We're bidding for a framework tender from a group of public transport operators, for their repair workshops. They want a collaborative robot arm: six axes, a camera at the wrist and a sewn protective suit. It'll hand brake valves and door gear between the wash bench, the grinder and inspection, with fitters working beside it and no fence, so it has to stop on contact. With our other customers that makes 1,000 arms a year.

It carries 6 kg at 700 mm reach, two shifts a day. Every joint should reach 150°/s, the base and the tool should each turn 240° either way, and it should repeat within ±0.1 mm. The air is damp and dusty and gets to 40 °C, so IP54, and parts mustn't snag on it. If the power fails while it's standing still, the load may sag 25 mm at most. Two people lift it onto its stand, so 25 kg is the limit. The stand is a closed plate with four M10 on a 148 mm circle and two 6 mm pins, each 12 mm to the side of one of two opposite bolts. The cable therefore has to leave sideways. Their grippers fit ISO 9409-1-50-4-M6 and plug into M8 sockets, one 8-pin and one 5-pin, 24 V and 1.5 A in all. Our control box feeds the arm 48 V, and typical draw should be 220 W.

The tender scores price and repairs. I want the factory cost under $7,000 without the control box. The operators' own fitters must be able to change one joint on site with hand tools, and take the suit off for washing without dismantling the arm.

The designer's answer:

**1. What each joint has to carry**

The worst case for the shoulder joint (J2) is 6 kg at 700 mm. With my mass estimates for the links, 9.81 × (6×0.70 + 7.9×0.165 + 3.8×0.48 + 1.6×0.65 + 2.6×0.70) = 100 N m, and suit and cables add a few. At the elbow joint (J3), with forearm and wrist stretched out level, 9.81 × (6×0.42 + 3.8×0.15 + 1.6×0.33 + 2.6×0.42) = 46 N m. The first wrist joint (J4) sees about 12 N m at its longest lever, 155 mm. J1 turns about a vertical axis, but its bearing takes the arm's tilting moment.

**2. Two sizes of joint, used three times each**

- One large size throughout fails on weight. Each large wrist joint would add about 2.7 kg near 0.67 m, so three add 53 N m to J2.
- One small size fails at J3, as section 3 shows.
- Six sizes would fit the loads best, but the cost aim rules out six sets of dies, boards and spares.

So J1 to J3 are large (Ø120 × 156 mm) and J4 to J6 small (Ø89 × 117 mm). Each has one connecting face at its output and one on its side, so only the forearm needs a cast elbow to turn a right angle. The shoulder-to-elbow distance is 329 mm and the forearm 311.5 mm. With the wrist's 106 mm and the tool pointing down, the flange centre reaches 746.5 mm from J2. The forearm lies 129.7 mm to the side and folds back by the upper arm.

**3. Drive: motor, reducer, bearing**

A strain wave reducer with a crossed roller bearing gives a hollow centre and takes tilting moments in one unit. Planetary stages would be longer and add backlash. With the flexspline held, the ratio is 101.

| | Large | Small |
|---|---|---|
| Motor × ratio × 0.7 efficiency | 1.55 N m → 110 N m | 0.5 N m → 35 N m |
| Reducer, average / peak | 108 / 157 N m | 39 / 54 N m |
| Worst static load | about 100 N m plus suit | 12 N m |
| Motor speed / 101 | 3,100 rpm → 184°/s | 4,000 rpm → 238°/s |

The small joint's 35 N m would not lift J3's 46, which is also above its reducer's average rating. At the wrist, the surplus serves grippers whose load hangs off the flange.

An absolute 19-bit encoder reads the output side, behind the gears. One step at 700 mm is 2π × 700 / 2¹⁹ = 0.008 mm.

**4. Holding the load when the power goes**

A plain friction brake needs a magnet that pulls back its whole clamping spring, 100 N here. I use a pin brake. Springs lift two pins into a four-tooth ratchet on the motor shaft, and the solenoid only works against about 2 to 3.5 N. The pins' plate slides on guides in a disc that slips at 100 N × 2 faces × 0.35 × 31.5 mm = 2.2 N m, or 223 N m at the joint. That is above the load and below the reducer's 284 N m emergency limit.

The price is play. One tooth is 90° / 101 = 0.89° at the joint. If J2 to J5 all drop a full tooth, the flange sags by up to 0.0156 × (700 + 420 + 155 + 113) = 22 mm. A load held farther out sags more: 100 mm beyond the flange, by up to 0.0156 × 4 × 100 = 6 mm, 28 mm in all. In catching the load, J2's disc can slip another 100 / (223 − 100) = 0.8 of a tooth, 9 mm at 700 mm. In a power cut, a battery in the control box must therefore keep the drives alive until they have set each joint on its nearest tooth: half a tooth at most, 14 mm, with no fall for the discs to catch. A break in the arm's own supply still drops it the full way, 28 + 9 = 37 mm, so the ratchets need eight narrower teeth instead of four: 19 mm.

Held at its pull-in current of 0.77 A, each 20 ohm coil would take 12 W, 71 W for six, a third of the power budget. A regulator drops it to 0.26 A, 8 W for all six.

**5. Stopping on contact**

Torque sensors in six joints would feel lighter touches, but they work against the cost aim. Contact is sensed from motor current instead.

**6. Cables that turn with the joints**

An outside cable carrier is simple to service, but parts snag on it. The cables run through a tube on each axis, Ø19 mm bore in large joints and Ø13 in small, with bundles of 5.3 and 4.8 mm. J1's 270° is spread over 350 mm of harness (771°/m) and J6's over 235 mm (1,149°/m). J4 and J5 have only 160 mm for 180° (1,125°/m). The base cable leaves sideways through a gland. The brakes have their own 24 V line from the control box, which the motors cannot feed.

**7. Castings and their connections**

Housings, upper arm, elbow and lower arm are A356, gravity die cast round sand cores. Milling from solid wastes most of the metal, and pressure die casting does not suit the closed cable passage. At 3,000 housings of each size a year, a simple die and a core are the cheaper way. They ask for draft, even walls and machining stock at the faces. The upper arm's thinnest ring is Ø87 with a 4 mm wall: 104 N m / 20,700 mm³ = 5 MPa, or 11 MPa as J2's brake slips. Tripled at the flange's sharp corner, that is 32 MPa; A356-T6 endures about 60 MPa, so the drawing must call for T6. Casting and stiffness set that wall, not strength.

Every connection between a joint and its neighbour has a pilot, a key pin, an O-ring and eight hexagon screws, M5 or M3, turned from the side with an 8 or 5.5 mm spanner. The threads start 4.5 or 2.5 mm down plain holes, so a joint sits flat on its face before any screw bites.

**8. Keeping water and dust out**

Each cover rests on four posts only, and its rim squeezes a hollow cord by 0.5 mm. The cord seals from 0.2 to 0.9 mm, so moulded covers need no machining. Rubber bands cover the screw gaps. At the turning gaps their lips run 0.1 mm clear of the housing, so they shed splashes but do not seal. For IP54 they must rub on it, and the added drag must be tested against contact sensing. As the joints are closed, an aluminium bar and two posts lead the power transistors' heat into the housing.

One long sleeve would wind up as J1 turns. The suit therefore has six sections of coated cloth, and at J1 to J5 a cuff turns inside the next drum with 11 to 13 mm of overlap. Hook-and-loop closures open each section.

**9. Tool end**

The camera sits 79 mm from the flange axis, and its pod ends 52.2 mm beyond the flange face, so it looks past the gripper. A gripper may reach only about 44 mm from the axis on that side. Both M8 sockets share a fast 2 A fuse, and either may take the full 1.5 A.

**10. Making**

- Gravity die cast and machined: base, housings, arms, elbow, end body, camera cover (A356).
- Turned: output flanges, bearing plates, cable tubes and tool flange (6061-T6); motor shafts (42CrMo4, seats ground).
- Laser cut: brake plates, levers, ratchets, floor plate.
- Injection moulded: covers, rims, trim rings (PC-ABS), light ring (PC).
- Compression moulded: bands (NBR).
- Die cut: gaskets and most suit panels; the shaped panels are eased over lasts.
- Bought: reducers, frameless motors, bearings, solenoids, encoder rings, camera, sockets, buttons, seals, screws.

**11. Assembly and service**

1. Bond the stator into the housing; slide in the shaft with its bearing plate and rotor.
2. Fit the reducer, then the output flange with its connection screws already laid in.
3. From the other end fit brake, ratchet, encoder rings and boards.
4. Join base, J1, J2, upper arm, J3, elbow, lower arm, J4 to J6 and end module. As each joint and the end module go on, thread, plug and tie the harness that leads to them.
5. Mount the camera, its cover and the tool flange; fit the joints' covers and bands; close the suit.

To change a joint, open the suit, roll back the bands, take off the covers, unplug the harnesses, cut their ties, draw them out of the joint and undo its two rings of screws.

**12. Check against the brief**

| Target | Verdict |
|---|---|
| 700 mm reach | Met, 746.5 mm |
| 6 kg at 700 mm | Holding it is not shown: J2's 110 N m is only 6% above the 104 N m needed, on estimated masses and efficiency; weigh the links, measure J2's torque and fit a stronger motor if it falls short; moving it is to be tested; less payload beyond 700 mm or with the load far off the flange |
| Two shifts | To be tested; the large reducer's rating at 2,000 rpm is 67 N m, so steady work at full reach cuts its life to (67 / 104)³ = 27%; the mean torque of their cycles must be worked out, and a larger reducer fitted if it is too high |
| 150°/s | Met, 180 and 225°/s |
| 240° at base and tool | Met, 270°, though with the tool folded back beside J4 the camera pod gets in the way, so the controller must block that pose |
| ±0.1 mm | To be tested |
| Stop on contact | To be tested for each task, against the force and pressure limits of ISO/TS 15066 |
| IP54, 40 °C | To be tested with rubbing lips, first at the bands' running gaps; for 40 °C, the heat of motors and boards under the closed suit has still to be worked out |
| Nothing to snag | To be tested; only the base cable and the gripper's own leads are outside, but the camera pod and the suit's closures stand out |
| Sag of 25 mm | Missed: from the teeth alone up to 22 mm at the flange and 28 mm for a load 100 mm beyond it, and J2's slip adds 9 mm; to be tested with eight-tooth ratchets and the joints set on their teeth under battery power |
| 25 kg | Met, 22.5 kg estimated |
| Stand, flange and socket interfaces | Met: four Ø11 holes on 148 mm, 6 mm pin holes 12 mm aside; four M6 on 50 mm; 8- and 5-pin M8 sockets, 24 V, 1.5 A |
| 48 V, 220 W | The drives run on 48 V, but the control box must also supply 24 V for the brakes; draw to be tested |
| Joint change on site | To be tested with their fitters; on J4 to J6 a power plug must come off its wires before they pass the tube |
| Suit off for washing | Met as drawn: all six sections open along hook-and-loop closures, with no screw undone |
| $7,000 | Not costed; two joint sizes, gravity castings and current sensing serve it, but parts and labour must be priced at 1,000 arms a year before the bid |

Weak spots that remain:

- The wrist harnesses are wearing parts if every cycle uses the full travel. Their wires must be proved at 1,149°/m for two shifts a day, or the harnesses lengthened.
- A brake that drops at full speed strikes its pins hard, so they need inspection afterwards. A damaged one could drop the arm on a fitter, so before work resumes the controller must load each set brake beyond its worst case and, if one gives way, set the arm down under power and stay locked.
- The solenoid cannot draw a loaded pin, so the motor must take the weight first. In a power cut, freeing someone caught under the arm would take (223 + 100) N m / 0.7 m = 460 N at the flange, so the control box's battery must also be able to lift it off.

The model that follows has none of these changes yet. Lips, brake check, battery, finer ratchets and the setting of joints on their teeth all hold up its release.

design.py (build123d, millimetres) builds the pieces and their assembly, and ends with product, the parts list, where each made piece names the folder of its shop programs. Its other words: bodies: what moves as one, the first standing still; joins: how the copies of a body hold; joints: a tree, each at 0 in the pose drawn; stops: copies that meet at the end of a range; couples: gears, screws, belts and cables; followers: pushed along until they touch; springs: their two ends; order: each copy with the way it comes from, and how far; show: about six seconds of the product at work; stands: false if it is held, hung or bolted down; mounted: what a wall, door or bench holds; yearly: how many are made in a year; spec: the ratings, loads, sizes and flows of such a product; drives: what moves each axis; tools: tool points with their payload; harnesses: wires and cables with their ends, holds and runs, cut to length. Part 1 of 4:

FILE: design.py
"""Six-axis collaborative arm with a wrist camera, 700 mm reach, 6 kg payload, in a sewn protective suit."""

import math
from functools import cache
from types import SimpleNamespace

from build123d import *


# ---------------------------------------------------------------- skeleton
SHOULDER_HEIGHT = 145.2
SHOULDER_OFFSET = 146
UPPER_ARM = 329
ELBOW_OFFSET = 129.7
FOREARM = 311.5
WRIST_OFFSET = 106
TOOL_OFFSET = 113.2
POSE = (60, 30, -76, -6, -108, 0)  # from the upright home position
TRAVEL = (270, 180, 155, 180, 180, 270)  # each way from home
RATIO = 101  # 200 and 202 teeth, flexspline held

# ---------------------------------------------------------------- common to both sizes of joint
# A joint's z runs along its axis from the output to the cover, its x out of the side port.
PITCH = {2: 0.4, 3: 0.5, 4: 0.7, 5: 0.8, 6: 1.0}
CLEAR = {2: 2.4, 3: 3.4, 4: 4.5, 5: 5.5, 10: 11}
HEAD = {3: 5.5, 4: 7}
WASHER = {3: (6, 0.5), 4: (8, 0.5), 5: (10, 1)}  # diameter, thickness
LEAD_IN = 0.5
PILOT_PLAY, GEAR_PLAY = 0.05, 0.01  # on the radius; the second where a pilot centres the motor shaft in the reducer
BOND_GAP = 0.025  # on the radius
PRESS, FINE_PRESS, TUBE_PRESS, K5, SEAT_GAP = 0.015, 0.01, 0.03, 0.006, 0.012  # on the radius, between ground, turned, reamed or bored faces
BAND_STRETCH, BAND_LIP, BAND_STEP = 0.021, 1.2, 1.4  # a seam band's lip runs in a step at the housing's mouth
GASKET_T, GASKET_FIT = 0.5, 0.4  # free and squeezed
SCREWS, OUT_SCREWS = 8, 16  # in each connection; between reducer and output flange
SPLIT_ANGLE, RIM_ANGLE = 25, 20
COVER_WALL, COVER_DRAFT, COVER_DISH, RIM_LIP, NOTCH_R = 2, 0.7, 0.6, 1.5, 3.6
TRIM_H, TRIM_T, TRIM_PLAY, TRIM_BEAD, PRY_NOTCH = 7.5, 1.2, 0.1, 0.5, (3, 1)
CORD, GROOVE_W, GROOVE_DEPTH = 1, 1.5, 0.8
# A cover seats on its four posts alone. Its rim stands clear of the housing and squeezes a hollow cord by 0.5 +-0.3, which seals from 0.2 to 0.9.
COVER_CORD, CORD_BORE, COVER_GROOVE, RIM_GAP, SPIGOT_H, SPIGOT_END = 1.8, 1, 0.9, 0.4, 1.5, -5
WEB_Z, SEAT_Z, LEDGE_Z = 3, 5, 9.2  # motor room's roof and the brake's two seats
LEAD_Z = -0.3  # where the leads leave the motor
PLATE_T, LINING_T, PRESSURE_T, SLIDE_T, LEVER_T, RATCHET_T = 1.5, 0.5, 0.5, 1.2, 1.5, 2.5  # brake
DISC_Z = SEAT_Z + LINING_T
PRESSURE_Z = DISC_Z + PLATE_T + LINING_T
KEEP_W, KEEP_OUT, KEYS, KEY_D = 6, 1, 8, 3  # slots that keep the pressure ring from turning; the ratchet's half-round keys
SLIDE_Z, BRAKE_LIFT, PIVOT_Z, RATCHET_Z, BRIDGE_Z = 12, 3, 16.2, 17.9, 20.2
GUIDES, CATCHES, PIN_D, GUIDE_PLAY, PIN_TAIL, RIVET_D, RIVET_T = 4, 2, 5, 0.06, 4, 6, 1.2
GUIDE_COLLAR, CATCH_COLLAR, COLLAR_T, STOP_D, STOP_T, STOP_L, STOP_THREAD = 8.5, 8, 0.8, 7, 0.8, 4, 4.8
BUSH_D, BUSH_L, BUSH_NECK, BUSH_FLARE = 7, 4, 6.2, 0.3
GUIDE_TOP = SLIDE_Z + SLIDE_T + BUSH_FLARE + BRAKE_LIFT
CATCH_H, PIVOT_D, PIVOT_L, EAR_W, EAR_PLAY, TAB_W, SOLENOID_SET = 4, 2, 6, 7, 0.3, 8, 0.7
SPRING_D, SPRING_WIRE, SPRING_FREE = 8.1, 0.4, 12  # four lift with 1.9 N and are held down with 3.1 N
SPRING_Z = DISC_Z + PLATE_T + COLLAR_T
SOLENOID_Z, SOLENOID_L, SOLENOID_W, SOLENOID_H, SOLENOID_AXIS, SOLENOID_BACK, SOLENOID_HOLES = 25.5, 24, 16, 13, 7.8, 2.2, (6, 18)
COIL_R, YOKE_T, PLUNGER_D, PUSH_ROD_D, POLE_H = SOLENOID_H - SOLENOID_AXIS, 1.2, 6, 2, 7
POLE_ANGLE, PLUNGER_PLAY, ROD_HEAD_D, ROD_HEAD_T = 50, 0.2, 3.2, 0.5  # a conical pole pulls over the whole stroke; the rod's head keeps the plunger in
BOARD_T, BOARD_HOLE, FIRST_POST, BOARD_GAP, POSTS, POST_ANGLE, POST_NOTCH = 1.6, 3.2, 15, 6, 3, 60, 7.4
BOARD_Z = [LEDGE_Z + PLATE_T + FIRST_POST + k * (BOARD_T + BOARD_GAP) for k in range(3)]
STACK_TOP = BOARD_Z[-1] + BOARD_T
READ_HEAD_H, READ_GAP, RING_T, RING_HUB, HUB_WALL = 0.9, 0.4, 1.2, 3, 2  # encoders; a turned shoulder sets each ring's gap and squares it
SHAFT_STEP, TUBE_STEP, JOURNAL_STEP, NOSE_STEP = 1.5, 0.75, 0.1, 0.5  # down to the seats of motor ring, output ring, bush and output flange
MOTOR_RING_Z = BOARD_Z[0] - READ_HEAD_H - READ_GAP - RING_T
SHAFT_END = MOTOR_RING_Z + RING_T + 0.2
OUTPUT_RING_Z = BOARD_Z[0] + BOARD_T + READ_HEAD_H + READ_GAP
JOURNAL_Z, TUBE_END, STEADY_WALL = BOARD_Z[0] - 0.7, OUTPUT_RING_Z + RING_HUB + 0.4, 1  # the cable tube's rear bearing
HEAT_POST, HEAT_T, HEAT_PAD_T = 28, 2, 1
HEAT_Z = LEDGE_Z + HEAT_POST
STUD, LONG_STUD, POST_THREAD, STANDOFF_THREAD, WASHER_GAP, WASHER_T, SEAL_W, FLAT_DEPTH = 5, 6, 5.5, 5.2, 1, 0.4, 4, 1
TIE_BAR, TIE_SLOT, CLIP_T, CLIP_W, CLIP_POST, CLIP_BARB = 3, (2, 6), 1.2, 4, 5.5, 0.4


class LARGE:
    """Joints 1 to 3. Radii, unless a name says otherwise."""
    name = "Large"
    rated, peak, momentary, speed = 108, 157, 284, 180  # the reducer's largest average, repeated and emergency torque, N m; degrees a second
    barrel, inner, port_r, port, blend = 60, 56, 58, 68, 6
    face, flange_t, mouth, top, crown = -78, 7, -59.5, 78, 6
    split_z, rim_z, dish = 32.5, 43, 43
    band_r, band_t, band_lap = 56.6, 2, 2
    bolts, bolt_d, bolt_l, pilot, pilot_h, pin_d, pin_l, throat = 49, 5, 20, 44, 5.5, 4, 12, 40
    lead_hole = 4.5  # a screw meets its thread 7.5 back, with 3 of its hexagon before the mouth
    port_boss = (10, 51.2)  # diameter, and its end's distance from the axis
    reducer, spline, teeth, rollers, roller_d = 55, 42.5, 32, 42.7, 5  # size 25 hat unit
    spline_z, spline_t, outer_z, hat_z, plate_z, floor_z = -68, 10, -57, -37, -34, -29
    case_screws, out_screws, screw_d, case_l, out_l, out_seat = 51, 38.5, 4, 35, 25, -75
    case_angles = [7.5 + 15 * k for k in range(24) if k % 3 != 1]  # 16 on 24 divisions: the gaps are room for the spanner
    front, rear, bearing_w, front_z, rear_z = (15, 21), (17.5, 23.5), 7, -76, -42  # 6806 and 6807
    seal_r, cam, collar, rotor_seat, tail, shaft_bore, tube, tube_bore = 22.5, 16.5, 19, 17, 15, 12, 11, 9.5
    stator, air_gap, stack_z, stack, winding, stator_rim = 42.5, 31.5, -22.5, 18, 5.5, 2.2
    seat, way_half, way_z = 46.5, 26, -16  # cable way beside the motor
    brake_turn, preload, disc, guides, ratchet, arm, pivot_x = 20, 41, 34, 24, 20, 32, -36
    clutch_t, clutch_newtons = 0.5, 100  # slips at 2.2 N m, 225 N m at the joint
    clip_groove, clip_t, encoder, plate_seal, pilot_seal = 14.3, 1.5, 22, 45.5, 43
    read_head, pole, head_r = "iC-MU200", 2, 18.4  # the master track's 32 pole pairs lie at 20.4
    posts, cover_r, cover_angles, cover_post = 47.5, 50, (45, 135), 63
    heat_w, bridge_y, bridge_pitch = 14, -1, 12  # the heat bar, and the three half bridges over it
    board, board_notch, stacker_y = 54.5, 38, -40
    inlets, outlets = [(-3, -21, 90), (18.5, -9, 0), (18.5, 5, 0)], [(22, -27, 90), (18.5, -16, 0), (18.5, -2, 0)]  # power, data, camera
    motor_plug, brake_plug, bus_amps, motor_amps, gauge = (5, 19), (2.5, 42, 0), 10, 9, "AWG16"
    bundle, motor_lead, brake_lead, inlet_leads, outlet_leads = 5.3, 76, 28, (47, 47, 46), (60, 50, 46)  # diameter and free lengths
    tube_flange, gap_w, flare, waist, tube_wall = 54.3, 12.5, 55.5, 43.5, 4  # upper arm


class SMALL:
    """Joints 4 to 6."""
    name = "Small"
    rated, peak, momentary, speed = 39, 54, 110, 225
    barrel, inner, port_r, port, blend = 44.5, 41, 43.3, 49.6, 4
    face, flange_t, mouth, top, crown = -56.4, 4.5, -44.8, 60.4, 5
    split_z, rim_z, dish = 26.5, 34.5, 30
    band_r, band_t, band_lap = 42, 1.6, 1.5
    bolts, bolt_d, bolt_l, pilot, pilot_h, pin_d, pin_l, throat = 37, 3, 12, 32, 2, 3, 8, 29.5
    lead_hole = 2.5  # a screw meets its thread 4.5 back, with all of its hexagon before the mouth
    port_boss = None
    reducer, spline, teeth, rollers, roller_d = 40, 30, 22, 30.2, 3.5  # size 17 hat unit
    spline_z, spline_t, outer_z, hat_z, plate_z, floor_z = -48.4, 6.5, -38, -24.5, -22, -18
    case_screws, out_screws, screw_d, case_l, out_l, out_seat = 37, 27, 3, 25, 16, -53
    case_angles = [15 + 30 * k for k in range(12)]
    front, rear, bearing_w, front_z, rear_z = (10, 13.5), (12.5, 16), 4, -53.4, -27.5  # 6704 and 6705
    seal_r, cam, collar, rotor_seat, tail, shaft_bore, tube, tube_bore = 16, 11.2, 13.6, 12, 11, 8.5, 8, 6.5
    stator, air_gap, stack_z, stack, winding, stator_rim = 30, 21.5, -12.5, 10, 4.5, 1.8
    seat, way_half, way_z = 33.5, 19, -9
    brake_turn, preload, disc, guides, ratchet, arm, pivot_x = 0, 31, 27, 17.5, 14, 24, -27
    clutch_t, clutch_newtons = 0.3, 40  # slips at 0.7 N m, 70 N m at the joint
    clip_groove, clip_t, encoder, plate_seal, pilot_seal = 10.5, 1.2, 17, 33, 31
    read_head, pole, head_r = "iC-MU150", 1.5, 13.5  # master track at 15.3
    posts, cover_r, cover_angles, cover_post = 36, 36, (42, 125), 45
    heat_w, bridge_y, bridge_pitch = 8, 3.5, 8.4
    board, board_notch, stacker_y = 40, 26, -31
    inlets, outlets = [(-5, -15.5, 90), (8, -26, 0), (12, 3.4, 90)], [(-34, -10.5, 90), (-18.5, 1, 90), (12, -6.2, 90)]
    motor_plug, brake_plug, bus_amps, motor_amps, gauge = (-5, 15), (13.6, 25, 0), 5, 4, "AWG20"
    bundle, motor_lead, brake_lead, inlet_leads, outlet_leads = 4.8, 74, 26, (29, 49, 32), (22, 28, 32)
    tube_flange, gap_w, flare, waist, tube_wall = 41, 9, 42.2, 34, 3.5  # lower arm


# ---------------------------------------------------------------- links
ELBOW_END = 65
UPPER_TUBE = UPPER_ARM - 2 * LARGE.port
LOWER_TUBE = FOREARM - SMALL.port - ELBOW_END
ELBOW_WALL, BAND_SEAT = 4.5, 1
BASE_H = SHOULDER_HEIGHT + LARGE.face
BASE_R, BASE_RIM, BASE_MID, BASE_WALL, BASE_ROOF = 88.5, 5, (71.5, 37), 6, 49
BASE_BOLTS, BASE_POCKET, BASE_FOOT, BASE_SEAT, BASE_SPOT = 74, 13, 10, 8.8, 21  # four M10
BASE_PIN_D, BASE_PIN_ASIDE, BASE_PIN_DEPTH = 6, 12, 6
FLOOR_R, FLOOR_Z, FLOOR_SCREWS, FOOT_HALF, FOOT_START = 84, 4, 57.5, 17, 63
GLAND_X, GLAND_Z, GLAND_WALL, GLAND_D, GLAND_PITCH, GLAND_H, GLAND_SPOT, CABLE_D = 67, 25, 8, 20, 1.5, 24, 29, 12
EARTH_SPOT, EARTH_THREAD, EARTH_RING = (0, LARGE.bolts), 8.5, 0.8
CAST_DRAFT = 2

# ---------------------------------------------------------------- end module: z out of the flange face, x toward the camera
BODY_R, BODY_BACK, BODY_FRONT = 86.67 / 2, -(TOOL_OFFSET + SMALL.face), -14
BOSS_R, BOSS_H, RECESS_R, RECESS_DEPTH, TOOL_HOLES = 31.5, 6, 15.75, 6, 25  # ISO 9409-1-50-4-M6
TOOL_THREAD, TOOL_THREAD_DEPTH, TOOL_PIN, TOOL_PIN_DEPTH, TOOL_SINK = 6, 10, 6, 6, 7.2
FLANGE_SCREWS, FLANGE_SCREW_ANGLE, FLANGE_SEAT, FLANGE_EDGE = 36.5, 60, -10.5, 4.5
LIGHT_Z, LIGHT_R, LIGHT_END = -18, 40.3, 42
PIPE_ANGLES, PIPE_W, PIPE_R, PIPE_T, PIPE_ARM, PIPE_GAP = (74, 118, 180, 208, 264), 5, 28.5, 4, 3.5, 1.5  # light pipes
IO_LEDGE, IO_LEDGE_T, IO_LEDGE_R, IO_R, IO_SCREWS, IO_ANGLE = -49, 5, 24, 31, 27.2, 45
IO_RELIEF, IO_RELIEF_W, IO_RELIEF_R, IO_LAND = 0.8, 8, 27.5, 14  # depth, width, radius, and degrees from a screw to a relief's round end
IO_PAD_W = 6
GROMMET_HOLE, GROMMET_BORE, GROMMET_SLIT, TIE_POST, LOOP_Z = 11, 9, 2, 28, -23  # the hand harness loops over the tool board to a post
SOCKET_Z, SOCKET_ANGLES, SOCKET_SEAT, PORT_D, PORT_PITCH, BUTTON_SPOT = -42.9, (90, 135), 39.5, 8, 0.75, 14
SOCKET_SPOT = 18  # takes an 11 mm socket wrench, 16 outside
DOWEL_D, DOWEL_L, DOWEL_IN, DOWEL_ROOM, DOWEL_PLAY, DOWEL_ANGLE = 4, 10, 6, 4.5, 0.02, 15  # two dowels carry the tool flange's torque and keep its place
CAMERA_X, POD_FRONT, POD_WALL, POD_EDGE, POD_FULL = 79, 52.2, 3, 2.5, 3.3
POD_REAR = [(-14, 44.5, 104.4, 37), (-26, 45, 104, 36.6), (-38, 45.7, 103.1, 35.8), (-47, 46.9, 100.7, 33.7),
            (-54, 49.4, 96.5, 29.8), (-59, 54, 91, 24), (-62.3, 60.5, 84.5, 16), (-64, 68, 78, 6)]  # z, x from, x to, half width
POD_ROOM = [(-10, 47.9, 101, 33.6), (-18, 48.3, 100.6, 33.2), (-26, 48.6, 100.3, 32.9), (-32, 48.9, 100, 32.6), (-38, 49.3, 99.4, 32.1),
            (-46, 50.4, 97.3, 30.3), (-51.8, 53, 93, 26.3), (-56, 57.5, 87.8, 20.5), (-58.5, 63, 82.5, 13.5)]
POD_NOSE = [(-14, 44.5, 104.4, 37), (10, 45.3, 103.7, 36.3), (32, 46.5, 102.5, 35.2), (POD_FRONT, 47.7, 101, 34)]
POD_SCREWS = [(55, 26, 130), (55, -26, -130), (86.5, 24.5, 70)]  # x, y, way to the wall
POD_SEAT, SCALLOP_R, SCALLOP_EDGE, WELL_D, LENS_HOLE, GLASS_R, GLASS_T, GLASS_Z = -9, 5.2, 1, 7, 9, 10, 1.1, 50.7
FLANGE_SEAL, SCREW_SEAL, FLANGE_THREAD, POD_THREAD, PORT_DEPTH, SOCKET_L, BUTTON_L = 41.5, 3, 10, 6, 13, 10, 13
NECK_X, NECK_HALF, NECK_R, NECK_BACK = 41, 22.3, 8.5, -54
BUTTON_X, PANEL_HALF, PANEL_STEP = 73.4, 10.5, 0.7
POD_BUTTONS, REAR_BUTTON_Z = [(-29.5, 33.5), (-51, 27)], -62.5  # z and seat of the two at the side; the one at the back
BODY_BUTTON = (-60, -35, 41.5)  # angle, z, seat
PASSAGE_AT, PASSAGE_ANGLE, PASSAGE_D, PASSAGE_L = (48, 0, -27), 25, 12, 23
POD_POSTS = [(x, y) for x in (60, 95) for y in (-11, 11)]
POD_BOARD, POD_BOARD_Z = (77.3, 43.4, 30), -15  # middle, length, width
CAMERA_Z = POD_BOARD_Z + BOARD_T + FIRST_POST + PLATE_T
CAMERA_W, CAMERA_H, LENS_R, LAMP_POST, LAMP_HOLES, LAMP_W = 24, 26, 6, 15, 18, 30
CAMERA_SCREWS = [(CAMERA_X - 8, -8), (CAMERA_X - 8, 8), (CAMERA_X + 8, 0)]
LAMP_Z = CAMERA_Z + CAMERA_H + LAMP_POST

# ---------------------------------------------------------------- plugs: their nets from pin 1 on, and their places on the boards
BRAKE_RAIL = "+24V_BRAKE"  # on a seventh pin of the joints' data plugs
POWER, FUSED, DATA, USB = ["GND", "+48V"], ["GND", "+48V_FUSED"], ["TXP", "TXN", "SCREEN", "RXP", "RXN", "SCREEN"], ["VBUS", "USB_N", "USB_P", "USB_GND"]
DATA_IN, DATA_OUT = ([screen if line == "SCREEN" else f"{port}_{line}" for line in DATA] for port, screen in (("A", "SCREEN"), ("B", "GND")))
PHASES, BRAKE, LAMP, CAMERA_USB = ["U", "V", "W"], [BRAKE_RAIL, "BRAKE"], ["+5V", "LAMP_LOW"], ["+5V", "CAM_N", "CAM_P", "GND"]
TOOL_RAIL, TOOL_AMPS = "+24V_TOOL", 1.5  # behind a fuse of its own; either socket may take it all
DIGITAL, ANALOGUE = [TOOL_RAIL, "DI1", "DI2", "DI3", "DO1", "DO2", "DO3", "GND"], [TOOL_RAIL, "DI4", "DO4", "AI", "GND"]
POD_LINK = ["+5V", "LAMP", "KEY1", "KEY2", "KEY3", "GND"]
TOOL_PLUGS = [(11, -1.5, 90), (17.5, 9, 90), (2, 12.5, 0), (-16, 2, 90), (1, -12, 0), (25, -1, 90)]
POD_PLUGS = [(69.5, 9, 0), (70.5, -9, 180), (78.2, 9, 0), (85.6, 9, 0), (80.5, -9, 180), (88.5, -2, 90), (61, 0, 90)]
LAMP_PLUG, COIL_OHMS, PULL_AMPS, HOLD_AMPS = (62.5, 0), 20, 0.77, 0.26

# ---------------------------------------------------------------- suit
# Six sections, each sewn from panels and opened along a hook-and-loop closure. At every joint the cuff of one turns inside the drum of the next.
CLOTH = 1  # coated cloth, drawn smooth and stiff
# Caps, windows, gusset and the forearm's back and belly have an allowance that laps their neighbour. Where two rolled panels meet, a bias tape inside laps both.
SEAM, JOGGLE, SEAM_TAPE, SLIT = 6, 3, 0.3, 1  # lap of every seam, the run up to it, thickness of the tape, and the gap under a closure
STITCH_W, STITCH_T, STITCH_EDGE, BAR_TACK, BOX_STITCH = 0.6, 0.3, 2, 1.4, 8  # top stitching, drawn as unbroken rows
SKIRT_R, SKIRT_NECK, SKIRT_TOP, SKIRT_HOLE = 99, 64.8, 54, 15
SKIRT_LAP = 13
DRUM_R, DRUM_LOW, DRUM_TOP, DRUM_HEM, DRUM_WINDOW = 66, -91, 74.5, 25, 79.5
CUFF_R, CUFF_END = 61.5, -62  # at shoulder and elbow; it ends inside the sleeve's drum
SLEEVE_R, SLEEVE_LOW, SLEEVE_TOP = 63, -74.5, 81
SLEEVE_HALF, SLEEVE_FRONT, SLEEVE_BACK = 62.5, (71, 30), (77, 52)  # distance from the tube's axis, corner radius
CLOSURE_Y, CLOSURE_W, CLOSURE_L = 9, 20, 201
SLEEVE_OPENING = 61  # round the port
FORE_X = (0, -90, -180, -270)
FORE_SLEEVE = [(-177, 50, (63, 59, 48, 41), (27, 32, 37, 41)), (-170, 52, (65, 61, 50, 43), (34, 37, 40, 43)),
               (-155, 56, (68, 64, 53, 45), (46, 46, 45, 47)), (-125, 62, (72, 68, 57, 48), (59, 54, 50, 49)),
               (-97, 66, (72, 68, 57, 48), (66, 57, 50, 47)), (-88, 66, (69, 64, 54, 45), (66, 55, 47, 44)),
               (-81, 65, (66, 60, 50, 41), (65, 52, 44, 41))]  # z, reach behind the elbow, widths below and above the arm
FORE_BACK, FORE_BELLY, RIM_SLANT = FORE_SLEEVE[0][0], FORE_SLEEVE[-1][0], 1.15  # leaning cloth is wider across than it is thick
GUSSET_X, FORE_OPENING, FORE_CORNER = -9, 14, 30  # where the gusset laps the sides; from the drum's axis, where the sides and where back and belly meet it
WRIST_R, WRIST_LOW, WRIST_TOP, WRIST_HEM, WRIST_WINDOW = 47.5, -57, 62.5, 12, 66
WRIST_CUFF, WRIST_CUFF_END = 46, -46
COLLAR_BEND, COLLAR_TOP, WINDOW_R = 60, 71, 43
COLLAR_SLOPE = (WRIST_R - WINDOW_R) / (COLLAR_TOP - COLLAR_BEND)
WINDOW_SLOPE = math.tan(math.radians(3))  # draft of a formed window
MESH_PITCH, MESH_THREAD, MESH_T, MESH_RIM, WINDOW_TAPE = 6.5, 0.6, 0.3, 1.5, 16
DRUM_HEM_ARC, WRIST_HEM_ARC = 292, 359
FLAP_ANGLES, FLAP_Z = (72, 106), (35, 48.5)
DRUM_STRAP, WRIST_STRAP, STRAP_ARC = 25, 10, 50  # closures under the cuffs
TAPE_Z, TAPE_W, TAPE_ARC = -40, 20, 120  # hook-and-loop tape under each section

# ---------------------------------------------------------------- frames
FLIP = Rot(180, 0, 0)
ALONG_X = Location(Plane(origin=(0, 0, 0), x_dir=(0, 0, 1), z_dir=(1, 0, 0)))
ON_PORT = ALONG_X * Rot(0, 0, 180)  # a cuff or sleeve, with its slit toward the output


def joint(number, size, case, output):
    return SimpleNamespace(number=number, size=size, case=case, output=output, brake=case * Rot(0, 0, size.brake_turn))


def by_output(number, size, output):
    """A joint whose output is fast to the link before it."""
    return joint(number, size, output * Rot(0, 0, POSE[number - 1]), output)


def by_port(number, size, case):
    """A joint whose housing is fast to the link before it."""
    return joint(number, size, case, case * Rot(0, 0, POSE[number - 1]))


J1 = by_output(1, LARGE, Pos(0, 0, SHOULDER_HEIGHT) * Rot(0, 0, 90 - POSE[0]))
J2 = by_output(2, LARGE, J1.case * Pos(SHOULDER_OFFSET, 0, 0) * ALONG_X)
J3 = by_port(3, LARGE, J2.case * Pos(UPPER_ARM, 0, 0) * Rot(0, 0, 180))
J4 = by_port(4, SMALL, J3.output * Pos(-FOREARM, 0, -ELBOW_OFFSET) * FLIP)
J5 = by_port(5, SMALL, J4.output * Pos(0, 0, -WRIST_OFFSET) * ALONG_X)
J6 = by_port(6, SMALL, J5.output * Pos(0, 0, -WRIST_OFFSET) * ALONG_X)
JOINTS = [J1, J2, J3, J4, J5, J6]
BASE = Rot(0, 0, 180 - POSE[0])
TOOL = J6.output * Pos(0, 0, -TOOL_OFFSET) * Rot(0, 180, 0)

# Connection faces: z points out of the tapped piece, x toward the key pin.
BASE_FACE = Pos(0, 0, BASE_H) * Rot(0, 0, -90)
ELBOW_LARGE_FACE = Pos(0, 0, LARGE.face)
ELBOW_SMALL_FACE = Pos(-ELBOW_END, 0, -ELBOW_OFFSET) * Rot(0, 180, 0) * ALONG_X
BODY_FACE = Pos(0, 0, BODY_BACK) * Rot(0, 180, 0)
GLAND_FACE = Pos(GLAND_X, 0, GLAND_Z) * ALONG_X
SOCKET_FACES = [Rot(0, 0, a) * Pos(SOCKET_SEAT, 0, SOCKET_Z) * ALONG_X for a in SOCKET_ANGLES]
BUTTON_FACES = [Pos(BUTTON_X, seat, z) * Rot(0, 0, 90) * ALONG_X for z, seat in POD_BUTTONS] + [Pos(BUTTON_X, 0, REAR_BUTTON_Z) * FLIP]
BUTTON_FACES += [Rot(0, 0, BODY_BUTTON[0]) * Pos(BODY_BUTTON[2], 0, BODY_BUTTON[1]) * ALONG_X]
PASSAGE = Pos(*PASSAGE_AT) * Rot(0, 90 - PASSAGE_ANGLE, 0)


def port_face(s):
    return Pos(s.port, 0, 0) * ALONG_X


def split_face(s):
    return Pos(0, 0, s.split_z) * Rot(0, -SPLIT_ANGLE, 0)


def seal_face(s):
    return split_face(s) * Pos(0, 0, RIM_GAP)


def rim_face(s):
    return Pos(0, 0, s.rim_z) * Rot(0, -RIM_ANGLE, 0)


# ---------------------------------------------------------------- features
UP = (Align.CENTER, Align.CENTER, Align.MIN)
CUT = Mode.SUBTRACT


def tan(degrees):
    return math.tan(math.radians(degrees))


def polar(radius, degrees):
    return radius * math.cos(math.radians(degrees)), radius * math.sin(math.radians(degrees))


def circle_of(radius, count=SCREWS, start=180 / SCREWS):
    return [polar(radius, start + k * 360 / count) for k in range(count)]


def post_spots(s, turn=0):
    return circle_of(s.posts, POSTS, POST_ANGLE - turn)


def cover_spots(s):
    """The cover's own four posts; the last two carry the heat bar as well."""
    return [polar(s.cover_r, side * angle) for angle in s.cover_angles for side in (1, -1)]


def case_spots(s):
    """With the joint at home, the connection screws draw back between these heads."""
    return [polar(s.case_screws, angle) for angle in s.case_angles]


def out_spots(s):
    return circle_of(s.out_screws, OUT_SCREWS, 180 / OUT_SCREWS)


def broken(corners):
    """An outline whose corners (r, z, chamfer) are broken where they give a chamfer."""
    points = []
    for before, corner, after in zip(corners[-1:] + corners[:-1], corners, corners[1:] + corners[:1]):
        here = Vector(corner[:2])
        ends = [here + (Vector(other[:2]) - here).normalized() * corner[2] for other in (before, after)] if corner[2:] else [here]
        points += [(end.X, end.Y) for end in ends]
    return points


def turned(corners, mode=Mode.ADD):
    with BuildSketch(Plane.XZ, mode=Mode.PRIVATE) as section:
        with BuildLine():
            Polyline(*broken(corners), close=True)
        make_face()
    revolve(section.sketch, Axis.Z, mode=mode)


def ring(inner, outer, low, high, mode=Mode.ADD):
    turned([(inner, low), (outer, low), (outer, high), (inner, high)], mode)


def holes(spots, diameter, low, high, face=Pos(), mode=CUT):
    with Locations(*[face * Pos(x, y, low) for x, y in spots]):
        Cylinder(diameter / 2, high - low, align=UP, mode=mode)


def lug(x, y, way, radius, low, high, draft):
    """A drafted finger with a round end at x, y that runs off toward way; a positive draft narrows it from low to high."""
    with BuildPart(mode=Mode.PRIVATE) as finger:
        for z, r in ((low, radius), (high, radius - abs(high - low) * tan(draft))):
            with BuildSketch(Plane.XY.offset(z)):
                with Locations(Pos(x, y) * Rot(0, 0, way) * Pos(15, 0)):
                    SlotCenterToCenter(30, 2 * r)
        loft(ruled=True)
    return finger.part


def oval(left, right, half, full_right, full_left, count=32):
    """Points round a section between an ellipse (fullness 2) and a rectangle."""
    points = []
    for c, s in circle_of(1, count, 0):
        power = full_right if c > 0 else full_left
        reach = (abs(c) ** power + abs(s) ** power) ** (-1 / power)
        points.append(((left + right) / 2 + (right - left) / 2 * c * reach, half * s * reach))
    return points


def skinned(sections, ruled=False):
    """A solid through closed rows of points."""
    return Solid.make_loft([Wire([Edge.make_spline([Vector(p) for p in row], periodic=True, parameters=list(range(len(row) + 1)))]) for row in sections], ruled)


def thread_depth(s):
    return s.bolt_l - WASHER[s.bolt_d][1] - s.flange_t + 1.6 * PITCH[s.bolt_d]


def case_thread_depth(s):
    return s.outer_z + s.case_l - s.floor_z + 1.6 * PITCH[s.screw_d]


def connection(s, face):
    """The tapped side of a connection: pilot bore with room for an O-ring on its floor, eight threads behind plain lead holes, and the key pin's hole."""
    holes([(0, 0)], 2 * s.pilot, -s.pilot_h - GROOVE_DEPTH, 0, face)
    with Locations(face * Pos(0, 0, -LEAD_IN)):
        Cone(s.pilot, s.pilot + LEAD_IN, LEAD_IN, align=UP, mode=CUT)
    holes(circle_of(s.bolts), s.bolt_d, -thread_depth(s), 0, face)
    holes(circle_of(s.bolts), CLEAR[s.bolt_d], -s.lead_hole, 0, face)
    holes([(s.bolts, 0)], s.pin_d - 2 * PRESS, -s.pin_d - 2, 0, face)


# ---------------------------------------------------------------- joint: housing and cover
@cache
def tee(s):
    """The outside of a housing, longer at all three ends."""
    with BuildPart() as body:
        with Locations(Pos(0, 0, s.mouth - 15) * Rot(0, 0, 180)):
            Cylinder(s.barrel, s.top - s.mouth + 15, align=UP)
        with Locations(ALONG_X):
            Cylinder(s.port_r, s.port + 15, align=UP)
        fillet(body.edges().filter_by(GeomType.BSPLINE), s.blend)
    return body.part


def housing_bore(s):
    shoulder, winding = s.stack_z + s.stack, s.stator - s.stator_rim + 1
    return [(0, s.mouth), (s.reducer + LEAD_IN, s.mouth), (s.reducer, s.mouth + LEAD_IN), (s.reducer, s.floor_z),
            (s.stator + BOND_GAP, s.floor_z, LEAD_IN), (s.stator + BOND_GAP, shoulder), (winding, shoulder), (winding, WEB_Z),
            (lining_bore(s) - 0.5, WEB_Z), (lining_bore(s) - 0.5, SEAT_Z), (s.disc + 0.2, SEAT_Z), (s.disc + 0.2, LEDGE_Z), (s.inner - 0.5, LEDGE_Z),
            (s.inner - 0.5, LEDGE_Z + 1), (s.inner, LEDGE_Z + 1), (s.inner, s.top), (0, s.top)]


def lead_window_y(s):
    return s.way_half - 8


def cable_way(s):
    """The cored passage from under the cover, past the motor, to the port, with a window for the motor's leads"""
    with BuildPart() as way:
        with BuildSketch(Plane.YZ) as section:
            with Locations((0, s.way_z)):
                Rectangle(2 * s.way_half, 2 * s.throat, align=(Align.CENTER, Align.MIN))
            Circle(s.throat, mode=Mode.INTERSECT)
            fillet(section.vertices(), 3)
        extrude(amount=s.port + 20)
        ring(0, s.seat, s.mouth, LEDGE_Z + 1, CUT)
        with BuildSketch(Plane.YZ.offset(s.air_gap - 2)):
            with Locations((lead_window_y(s), LEAD_Z)):
                Rectangle(10, 6)
        extrude(amount=20)
    return way.part


def port_bosses(s):
    """Cast inside the wall, they keep the two upper threads of the port blind"""
    diameter, end = s.port_boss
    with BuildPart() as bosses:
        holes(sorted(circle_of(s.bolts))[-2:], diameter, end - s.port, s.inner - s.port, port_face(s), Mode.ADD)
    return bosses.part


def seal_track(s):
    """Half axes of the O-ring's groove on the slanted face."""
    middle = (s.barrel + s.inner) / 2
    return middle / math.cos(math.radians(SPLIT_ANGLE)), middle


def housing(s):
    long, short = seal_track(s)
    with BuildPart() as case:
        add(tee(s))
        split(bisect_by=Plane(split_face(s)), keep=Keep.BOTTOM)
        with BuildSketch(Plane(split_face(s))):  # a spigot keeps the cover from sliding down the slant
            Ellipse(long - COVER_CORD / 2, short - COVER_CORD / 2)
            split(bisect_by=Plane.YZ.offset(SPIGOT_END))
        extrude(amount=SPIGOT_H)
        split(bisect_by=Plane.XY.offset(s.mouth))
        split(bisect_by=Plane.YZ.offset(s.port), keep=Keep.BOTTOM)
        ring(s.band_r - 0.2, s.port + 2, s.mouth, s.mouth + BAND_STEP, CUT)
        turned(housing_bore(s), CUT)
        add(cable_way(s), mode=CUT)
        if s.port_boss:
            add(port_bosses(s))
        connection(s, port_face(s))
        holes(case_spots(s), s.screw_d, s.floor_z, s.floor_z + case_thread_depth(s))
        holes(post_spots(s) + cover_spots(s), 3, LEDGE_Z - POST_THREAD, LEDGE_Z + 1)
        with BuildSketch(Plane.XY.offset(DISC_Z + PLATE_T)):
            SlotCenterToCenter(2 * (s.disc + KEEP_OUT), KEEP_W, rotation=90 + s.brake_turn)
        extrude(amount=LEDGE_Z - DISC_Z, mode=CUT)
        with BuildSketch(Plane(split_face(s))):
            Ellipse(long + COVER_CORD / 2, short + COVER_CORD / 2)
            Ellipse(long - COVER_CORD / 2, short - COVER_CORD / 2, mode=CUT)
        extrude(amount=-COVER_GROOVE, mode=CUT)
    return case.part


def o_ring(s):
    with BuildPart() as seal:
        with BuildLine() as track:
            EllipticalCenterArc((0, 0), *seal_track(s), start_angle=0, arc_size=180)
        with BuildSketch(Plane(track.line @ 0, z_dir=track.line % 0)):
            Circle(COVER_CORD / 2)
            Circle(CORD_BORE / 2, mode=CUT)
        sweep()
        mirror(about=Plane.XZ)
    return seal.part


def cover_cone(s, inset, mode=Mode.ADD):
    turned([(0, 0), (s.barrel - inset, 0), (s.barrel - inset - s.top * tan(COVER_DRAFT), s.top), (0, s.top)], mode)


def rim(s):
    """The stiff slanted frame that carries the cover and squeezes its O-ring."""
    with BuildPart() as frame:
        cover_cone(s, 0)
        split(bisect_by=Plane(rim_face(s)), keep=Keep.BOTTOM)
        cover_cone(s, COVER_WALL + 0.1)
        split(bisect_by=Plane(Pos(0, 0, RIM_LIP) * rim_face(s)), keep=Keep.BOTTOM)
        split(bisect_by=Plane(seal_face(s)))
        cover_cone(s, s.barrel - s.inner - 0.3, CUT)
        for z, play in ((0, 2 * TRIM_PLAY), (SPIGOT_H + 0.4, TRIM_PLAY / 2)):  # rebate for the housing's spigot
            with BuildSketch(Plane(Pos(0, 0, z) * seal_face(s))):
                Ellipse(*[half - COVER_CORD / 2 + play for half in seal_track(s)])
        loft(ruled=True, mode=CUT)
    return frame.part


def cover_seat(s):
    return LEDGE_Z + s.cover_post + COVER_WALL


def cover_side(s, z, inset):
    return s.barrel - inset - z * tan(COVER_DRAFT), z


def trim_bead(s, play):
    """The bead inside the trim ring, or with play its groove in the cover; both flanks slope, so that it can be prised off."""
    low, inset = s.top - TRIM_H + PRY_NOTCH[1] + 0.1, TRIM_T + TRIM_BEAD
    return [cover_side(s, low - play, TRIM_T - 0.1), cover_side(s, low + 1 - play, inset), cover_side(s, low + 1.2 + play / 2, inset), cover_side(s, low + 1.7 + play / 2, TRIM_T - 0.1)]


def cover_body(s, inset):
    """The cover's outside, or a face that lies inset within it; its crown steps back under the trim ring."""
    step, seam = TRIM_T + TRIM_PLAY, s.top - TRIM_H
    roof, middle = s.top - step - inset, s.top - COVER_DISH - inset
    with BuildPart() as cup:
        with BuildSketch(Plane.XZ) as section:
            Polygon((0, 0), cover_side(s, 0, inset), cover_side(s, seam - inset, inset), cover_side(s, seam - inset / 2, inset + step), cover_side(s, roof, inset + step),
                    (s.dish - TRIM_PLAY, roof), (s.dish - 2 * TRIM_PLAY - inset, middle), (0, middle), align=None)
            fillet(section.vertices().group_by(Axis.Y)[-2].sort_by(Axis.X)[-1], s.crown - step - inset)
        revolve(axis=Axis.Z)
        for x, y in cover_spots(s):
            add(lug(x, y, math.degrees(math.atan2(y, x)), NOTCH_R + inset, cover_seat(s) - inset, s.top + 1, -2), mode=CUT)
    return cup.part


def cover(s):
    with BuildPart() as cap:
        add(cover_body(s, 0))
        add(cover_body(s, COVER_WALL), mode=CUT)
        split(bisect_by=Plane(rim_face(s)))
        holes(cover_spots(s), CLEAR[3], cover_seat(s) - COVER_WALL - 1, s.top)
        turned(trim_bead(s, TRIM_PLAY), CUT)
    return cap.part


def trim_ring(s):
    """Snaps over the cover's crown and hides its screws; two notches take a blade to lift it."""
    seam = s.top - TRIM_H
    with BuildPart() as trim:
        for inset, reach, mode in ((0, [(s.dish + 1.5, s.top), (s.dish, s.top - COVER_DISH)], Mode.ADD), (TRIM_T, [(s.dish, s.top - TRIM_T)], CUT)):
            with BuildSketch(Plane.XZ) as section:
                Polygon((s.dish, seam), cover_side(s, seam, inset), cover_side(s, s.top - inset, inset), *reach, align=None)
                fillet(section.vertices().group_by(Axis.Y)[-1].sort_by(Axis.X)[-1], s.crown - inset)
            revolve(axis=Axis.Z, mode=mode)
        turned(trim_bead(s, 0))
        with Locations((0, 0, seam)):
            Box(2 * s.barrel, *PRY_NOTCH, align=UP, mode=CUT)
    return trim.part


def seam_band(s):
    """Stretched on the output flange, over the ring of screws; its lip laps the housing."""
    low, high, bead = s.face + s.flange_t - s.band_lap, s.mouth + BAND_LIP, s.band_r * (1 - BAND_STRETCH)
    with BuildPart() as band:
        turned([(bead, low), (s.band_r + s.band_t, low), (s.band_r + s.band_t, high, 0.4), (s.band_r - 0.1, high), (s.band_r - 0.1, low + 2 * s.band_lap),
                (bead, low + s.band_lap)])
    return band.part


# ---------------------------------------------------------------- joint: turned pieces
def flange_profile(s):
    back, nose, floor = s.face + s.flange_t, s.face - s.pilot_h, s.front_z - WASHER_GAP
    pilot, lip = s.pilot - PILOT_PLAY, s.spline_z + 1.5
    return [(s.tube - NOSE_STEP, nose, 0.3), (pilot, nose, LEAD_IN), (pilot, s.face), (s.port_r, s.face, 0.3), (s.port_r, back - s.band_lap),
            (s.band_r, back - s.band_lap), (s.band_r, back, 0.3), (s.spline + 1.3, back), (s.spline + 1.3, lip),
            (s.spline + GEAR_PLAY, lip, 0.3), (s.spline + GEAR_PLAY, s.spline_z), (s.front[1], s.spline_z, LEAD_IN), (s.front[1], floor), (s.tube - NOSE_STEP, floor, 0.2)]


def output_flange(s):
    with BuildPart() as flange:
        turned(flange_profile(s))
        holes(circle_of(s.bolts), CLEAR[s.bolt_d], s.face, s.spline_z)
        holes([(s.bolts, 0)], s.pin_d + 0.1, s.face, s.spline_z)
        holes(out_spots(s), CLEAR[s.screw_d], s.face, s.spline_z)
        holes(out_spots(s), HEAD[s.screw_d] + 1, s.face - s.pilot_h, s.out_seat)
    return flange.part


def tube_profile(s):
    """Pressed into the flange up to its shoulder; at the other end the bush's journal, then the output ring's shoulder and seat."""
    nose, floor = s.face - s.pilot_h, s.front_z - WASHER_GAP
    fit, journal, seat = s.tube - NOSE_STEP + TUBE_PRESS, s.tube - JOURNAL_STEP - BOND_GAP, s.tube - TUBE_STEP - SEAT_GAP
    return [(s.tube_bore, nose, 0.3), (fit, nose, 0.3), (fit, floor), (s.tube, floor), (s.tube, JOURNAL_Z),
            (journal, JOURNAL_Z), (journal, OUTPUT_RING_Z), (seat, OUTPUT_RING_Z), (seat, TUBE_END, 0.2), (s.tube_bore, TUBE_END, 0.3)]


def cable_tube(s):
    with BuildPart() as tube:
        turned(tube_profile(s))
    return tube.part


def steady_profile(s):
    bore, low, seat = s.tube - JOURNAL_STEP, JOURNAL_Z + 0.4, BOARD_Z[0] + BOARD_T
    body, rim, top = bore + STEADY_WALL - BOND_GAP, bore + 2 * STEADY_WALL, seat + READ_HEAD_H
    return [(bore, low, 0.3), (body, low, 0.3), (body, seat), (rim, seat), (rim, top), (bore, top)]


def tube_bush(s):
    """Bonded in the encoder board: it steadies the cable tube beside the output ring, and centres both read heads on the axis."""
    with BuildPart() as bush:
        turned(steady_profile(s))
    return bush.part


def shaft_seats(s):
    """Radius, from and to, of the ground seats: front bearing, wave generator, rear bearing, lip seal."""
    front, rear = s.front_z + s.bearing_w, s.rear_z + s.bearing_w
    return [(s.front[0] + K5, s.front_z, front), (s.cam + PRESS, front, s.spline_z + s.spline_t),
            (s.rear[0] + K5, s.rear_z, rear), (s.rear[0] - BOND_GAP, rear, s.stack_z - 2)]


def shaft_profile(s, stock=0):
    front, cam, rear, land = ([(r + stock, low), (r + stock, high)] for r, low, high in shaft_seats(s))
    step = [(rear[0][0], land[1][1], 0.2 + stock)] if stock else [rear[1], land[0], (*land[1], 0.2)]  # the wheel makes the step that spares the seal's land
    rotor_r, ring_r, end = s.rotor_seat - BOND_GAP, s.tail - SHAFT_STEP - SEAT_GAP, SHAFT_END
    return [(s.shaft_bore, s.front_z, 0.3), (*front[0], LEAD_IN + stock), front[1], (*cam[0], 0.3 + stock), cam[1], (s.collar, cam[1][1]), (s.collar, s.rear_z),
            rear[0], *step, (rotor_r, land[1][1]), (rotor_r, RATCHET_Z, 0.3), (s.tail, RATCHET_Z),
            (s.tail, MOTOR_RING_Z, 0.15), (ring_r, MOTOR_RING_Z), (ring_r, end, 0.2), (s.shaft_bore, end, 0.3)]


def shaft_flat(s):
    """Height above the axis, from and to, of the flat that drives the wave generator."""
    return s.cam - FLAT_DEPTH, s.front_z + s.bearing_w, s.spline_z + s.spline_t


def key_spots(s):
    return circle_of(s.tail, KEYS, 180 / KEYS)


def motor_shaft(s):
    height, low, high = shaft_flat(s)
    with BuildPart() as shaft:
        turned(shaft_profile(s))
        ring(s.clip_groove, s.collar, RATCHET_Z + RATCHET_T, RATCHET_Z + RATCHET_T + s.clip_t + 0.1, CUT)
        holes(key_spots(s), KEY_D, RATCHET_Z, SHAFT_END)
        with Locations((height, 0, low)):
            Box(5, 2 * s.cam, high - low, align=(Align.MIN, Align.CENTER, Align.MIN), mode=CUT)
    return shaft.part

def plate_profile(s):
    """Its spigot sits in the flexspline's flange, so that the reducer itself centres the rear bearing."""
    seat, hub, lip, seal = s.rear[1] + SEAT_GAP, s.rear[1] + 3.5, s.rear_z + s.bearing_w, s.floor_z - SEAL_W
    spigot = s.spline + 1 - GEAR_PLAY
    return [(seat, s.rear_z - 0.5, LEAD_IN), (hub, s.rear_z - 0.5, LEAD_IN), (hub, s.plate_z - 1), (spigot, s.plate_z - 1, 0.3), (spigot, s.plate_z),
            (s.reducer - PILOT_PLAY, s.plate_z, 0.3), (s.reducer - PILOT_PLAY, s.floor_z, LEAD_IN), (s.seal_r, s.floor_z, 0.3), (s.seal_r, seal),
            (s.rear[1] - 1.4, seal), (s.rear[1] - 1.4, lip), (seat, lip)]


def bearing_plate(s):
    with BuildPart() as plate:
        turned(plate_profile(s))
        holes(case_spots(s), CLEAR[s.screw_d], s.plate_z, s.floor_z)
        ring(s.plate_seal - GROOVE_W / 2, s.plate_seal + GROOVE_W / 2, s.floor_z - GROOVE_DEPTH, s.floor_z, CUT)
    return plate.part


# ---------------------------------------------------------------- joint: bought drive parts
def d_hole(radius, flat):
    with BuildSketch(mode=Mode.PRIVATE) as hole:
        Circle(radius)
        with Locations((flat, 0)):
            Rectangle(radius, 2 * radius, align=(Align.MIN, Align.CENTER), mode=CUT)
    return hole.sketch


def raceway(s):
    z, half = s.hat_z - s.roller_d - 2, (s.roller_d + 0.1) / math.sqrt(2)
    return [(s.rollers - half, z), (s.rollers, z - half), (s.rollers + half, z), (s.rollers, z + half)]


def circular_spline(s):
    with BuildPart() as spline:
        turned([(s.teeth + 0.2, s.spline_z), (s.spline, s.spline_z, 0.4), (s.spline, s.spline_z + s.spline_t), (s.teeth + 0.2, s.spline_z + s.spline_t)])
        holes(out_spots(s), CLEAR[s.screw_d], s.spline_z, s.hat_z)
    return spline.part


def roller_inner_ring(s):
    with BuildPart() as inner:
        ring(s.teeth + 1.5, s.spline, s.spline_z + s.spline_t, s.hat_z - 0.5)
        turned(raceway(s), CUT)
        holes(out_spots(s), s.screw_d, s.spline_z, s.out_seat + s.out_l + 1.5)
    return inner.part


def roller_outer_ring(s):
    with BuildPart() as outer:
        ring(s.spline + 0.4, s.reducer - PILOT_PLAY, s.outer_z, s.hat_z)
        turned(raceway(s), CUT)
        holes(case_spots(s), CLEAR[s.screw_d], s.outer_z, s.hat_z)
    return outer.part


def crossed_rollers(s, count=36):
    with BuildPart() as rollers:
        with Locations(*[Rot(0, 0, k * 360 / count) * Pos(s.rollers, 0, raceway(s)[0][1]) * Rot(0, 45 * (-1) ** k, 0) for k in range(count)]):
            Cylinder(s.roller_d / 2, s.roller_d - 0.3)
    return rollers.part


def flexspline(s, wall=0.5):
    brim = s.hat_z + 0.2
    with BuildPart() as hat:
        turned([(s.teeth - wall, s.spline_z + 0.5), (s.teeth, s.spline_z + 0.5), (s.teeth, brim), (s.spline + 1, brim), (s.spline + 1, s.hat_z),
                (s.reducer - PILOT_PLAY, s.hat_z), (s.reducer - PILOT_PLAY, s.plate_z, 0.3), (s.spline + 1, s.plate_z),
                (s.spline + 1, brim + wall), (s.teeth - wall, brim + wall)])
        holes(case_spots(s), CLEAR[s.screw_d], s.hat_z, s.plate_z)
    return hat.part


def wave_generator(s):
    low, high, outer = s.spline_z + 0.6, s.spline_z + s.spline_t, s.teeth - 0.7
    with BuildPart() as cam:
        ring(0, outer, low, high)
        for z in (low, high - 1.5):  # between the races of its thin ball bearing
            ring(outer - s.roller_d - 1, outer - 1, z, z + 1.5, CUT)
        extrude(Pos(0, 0, low) * d_hole(s.cam, s.cam - FLAT_DEPTH + 0.02), s.spline_t, mode=CUT)
    return cam.part


def bearing_ring(radii, width, outside):
    bore, outer = radii
    race = 0.3 * (outer - bore)
    track = [(bore + race, width / 2 - race), (bore + race / 2, width / 2 - race / 2), (bore + race / 2, width / 2 + race / 2), (bore + race, width / 2 + race)]
    with BuildPart() as part:
        if outside:  # with balls, cage and both seals
            turned([(bore + race + 0.1, 0.4), (outer - race, 0.4), (outer - race, 0), (outer, 0, 0.3), (outer, width, 0.3), (outer - race, width),
                    (outer - race, width - 0.4), (bore + race + 0.1, width - 0.4), *[(r + 0.05, z) for r, z in track[::-1]]])
        else:
            turned([(bore, 0, 0.3), (bore + race, 0), *track, (bore + race, width), (bore, width, 0.3)])
    return part.part


def wavy_ring(inner, outer, gap, thickness, waves):
    """A wave spring, drawn a tenth higher than the gap that it presses in."""
    rise, count = gap - thickness + 0.1, 8 * waves
    with BuildPart() as washer:
        rims = [Edge.make_spline([Vector(x, y, rise / 2 * (1 + math.cos(k * math.pi / 4))) for k, (x, y) in enumerate(circle_of(r, count, 0))], periodic=True)
                for r in (inner, outer)]
        add(Solid.extrude(Face.make_surface_from_curves(*rims), (0, 0, thickness)))
    return washer.part


def wave_washer(s):
    return wavy_ring(0.85 * s.front[1], s.front[1] - 0.2, WASHER_GAP, WASHER_T, 3)


def lip_seal(s):
    lip = s.rear[0] - 0.15
    with BuildPart() as seal:
        turned([(s.seal_r - 1, 0), (s.seal_r, 0, 0.3), (s.seal_r, SEAL_W), (lip + 0.6, SEAL_W), (lip, 1), (lip + 0.5, 0.4), (lip + 1.4, 0.4),
                (lip + 1.4, SEAL_W - 1), (s.seal_r - 1, SEAL_W - 1)])
    return seal.part


def stator(s, slots=18):
    with BuildPart() as stack:
        ring(s.air_gap, s.stator, s.stack_z, s.stack_z + s.stack)
        with Locations((0, 0, s.stack_z)), PolarLocations(s.air_gap, slots):
            Box(2.4, 1.2, s.stack, align=UP, mode=CUT)
    return stack.part


def windings(s, slots=18):
    inner, outer = s.air_gap + 1.3, s.stator - s.stator_rim
    with BuildPart() as coils:
        for root, end in ((s.stack_z, s.stack_z - s.winding), (s.stack_z + s.stack, s.stack_z + s.stack + s.winding)):
            turned([(inner, root), (outer, root), (outer, end, 1), (inner, end, 1)])
            with Locations((0, 0, end)), PolarLocations((inner + outer) / 2, slots):
                Box(outer - inner + 2, 1, 1.5 * s.winding, mode=CUT)
    return coils.part


def rotor(s, poles=16):
    with BuildPart() as magnets:
        ring(s.rotor_seat, s.air_gap - 0.6, s.stack_z - 2, s.stack_z + s.stack + 2)
        ring(s.rotor_seat + 2, s.air_gap - 6, s.stack_z + 2, s.stack_z + s.stack + 2, CUT)
        with Locations((0, 0, s.stack_z - 2)), PolarLocations(s.air_gap - 0.6, poles):
            Box(5, 0.5, s.stack + 4, align=UP, mode=CUT)
    return magnets.part


def motor_ring(s):
    """Both rings are held dry on their shoulders while retaining compound is run in from above; warmed, they can be drawn off."""
    bore = s.tail - SHAFT_STEP
    with BuildPart() as disc:
        turned([(bore, 0, 0.2), (s.encoder, 0), (s.encoder, RING_T), (bore, RING_T)])
    return disc.part


def output_ring(s):
    bore = s.tube - TUBE_STEP
    with BuildPart() as disc:
        turned([(bore, 0, 0.2), (s.encoder, 0), (s.encoder, RING_T), (bore + HUB_WALL, RING_T), (bore + HUB_WALL, RING_HUB), (bore, RING_HUB, 0.3)])
    return disc.part


def circlip(s):
    """DIN 471."""
    with BuildPart() as clip:
        with BuildSketch():
            with Locations((-0.6, 0)):
                Circle(s.clip_groove + 2.4)
            with Locations((s.clip_groove + 0.8, 0)):
                RectangleRounded(6, 11.6, 1.5)
                Rectangle(8, 3.6, mode=CUT)
            Circle(s.clip_groove, mode=CUT)
            with Locations((s.clip_groove + 1.6, 3.8), (s.clip_groove + 1.6, -3.8)):
                Circle(1, mode=CUT)
        extrude(amount=s.clip_t)
    return clip.part


# ---------------------------------------------------------------- joint: pin brake, drawn released
def guide_spots(s):
    return circle_of(s.guides, GUIDES, 0)


def catch_spots(s):
    """Opposite each other, so that two teeth strike together and don't tip the plate."""
    return circle_of(s.guides, CATCHES, 45)


def lining_bore(s):
    return s.guides + 5


def solenoid_y(s):
    return s.arm + 5.5


def solenoid_place(s):
    return Pos(0, solenoid_y(s), SOLENOID_Z)


def bend(x, width, y, z, thickness, side, way):
    """A quarter bend about y, z with an inner radius of one thickness; it lies toward side in y and toward way in z."""
    with BuildSketch(Plane.YZ.offset(x - width / 2), mode=Mode.PRIVATE) as arc:
        with Locations((y, z)):
            Circle(2 * thickness)
            Circle(thickness, mode=CUT)
        with Locations((y + side * 2 * thickness, z + way * 2 * thickness)):
            Rectangle(4 * thickness, 4 * thickness, mode=Mode.INTERSECT)
    extrude(arc.sketch, width)


def brake_disc(s):
    with BuildPart() as disc:
        ring(s.rotor_seat + 0.6, s.disc, 0, PLATE_T)
        holes(guide_spots(s), PIN_TAIL, 0, PLATE_T)
    return disc.part


def friction_ring(s):
    """A lining on each face of the brake disc."""
    with BuildPart() as lining:
        ring(lining_bore(s), s.disc, 0, LINING_T)
    return lining.part


def pressure_ring(s):
    """Carries the upper lining under the clutch spring; two tabs hold it in the housing."""
    with BuildPart() as plate:
        with BuildSketch():
            Circle(s.disc)
            SlotCenterToCenter(2 * (s.disc + KEEP_OUT), KEEP_W - 0.4, rotation=90)
            Circle(lining_bore(s), mode=CUT)
        extrude(amount=PRESSURE_T)
    return plate.part


def clutch_spring(s):
    """Squeezed by 2.5, so that 0.3 of wear costs an eighth of its force."""
    return wavy_ring(lining_bore(s) + 0.3, s.disc - 0.3, LEDGE_Z - PRESSURE_Z - PRESSURE_T, s.clutch_t, 4)


def preload_plate(s):
    """A ring with fixing ears, two pivot ears and the solenoid's bracket."""
    ear_y, back_y, rise = s.arm + EAR_PLAY, solenoid_y(s) + SOLENOID_AXIS, LEDGE_Z + 2 * PLATE_T
    with BuildPart() as plate:
        with BuildSketch(Plane.XY.offset(LEDGE_Z)):
            Circle(s.preload)
            with PolarLocations(s.posts - 6, POSTS, POST_ANGLE - s.brake_turn):
                SlotCenterToCenter(12, 8)
            with Locations((s.pivot_x, 0)):
                Rectangle(EAR_W, 2 * (ear_y - PLATE_T))
            Rectangle(SOLENOID_W, back_y - PLATE_T, align=(Align.CENTER, Align.MIN))
            Circle(lining_bore(s), mode=CUT)
        extrude(amount=PLATE_T)
        holes(post_spots(s, s.brake_turn), CLEAR[3], LEDGE_Z, rise)
        for side in (1, -1):
            bend(s.pivot_x, EAR_W, side * (ear_y - PLATE_T), rise, PLATE_T, side, -1)
            with BuildSketch(Plane.XZ.offset(-side * (ear_y + PLATE_T / 2))):
                with Locations((s.pivot_x, PIVOT_Z)):
                    Rectangle(EAR_W, PIVOT_Z - rise, align=(Align.CENTER, Align.MAX))
                    Circle(EAR_W / 2)
                    Circle(PIVOT_D / 2 - FINE_PRESS, mode=CUT)
            extrude(amount=PLATE_T / 2, both=True)
        bend(0, SOLENOID_W, back_y - PLATE_T, rise, PLATE_T, 1, -1)
        with BuildSketch(Plane.XZ.offset(-back_y)) as bracket:
            with Locations((0, rise)):
                Rectangle(SOLENOID_W, SOLENOID_Z + SOLENOID_L - 1 - rise, align=(Align.CENTER, Align.MIN))
            fillet(bracket.vertices().group_by(Axis.Y)[-1], 2)
            with Locations(*[(0, SOLENOID_Z + z) for z in SOLENOID_HOLES]):  # slots: the released pins are set on the bench to pass 0.7 under the ratchet
                SlotCenterToCenter(2 * SOLENOID_SET, 2.2, rotation=90, mode=CUT)
        extrude(amount=-PLATE_T)
    return plate.part


def sliding_plate(s):
    with BuildPart() as plate:
        ring(s.rotor_seat + 0.6, s.arm + 0.7, 0, SLIDE_T)
        holes(guide_spots(s), BUSH_NECK, 0, SLIDE_T)
        holes(catch_spots(s), PIN_TAIL, 0, SLIDE_T)
    return plate.part


def ratchet(s, teeth=4):
    with BuildPart() as wheel:
        with BuildSketch() as outline:
            Circle(s.ratchet)
            with PolarLocations(s.guides - 3, teeth):
                Trapezoid(9, 9, 72, rotation=-90)
            fillet(outline.vertices(), 1)
            Circle(s.tail + 0.05, mode=CUT)
            with Locations(*key_spots(s)):
                Circle(KEY_D / 2 - 0.05)
        extrude(amount=RATCHET_T)
    return wheel.part
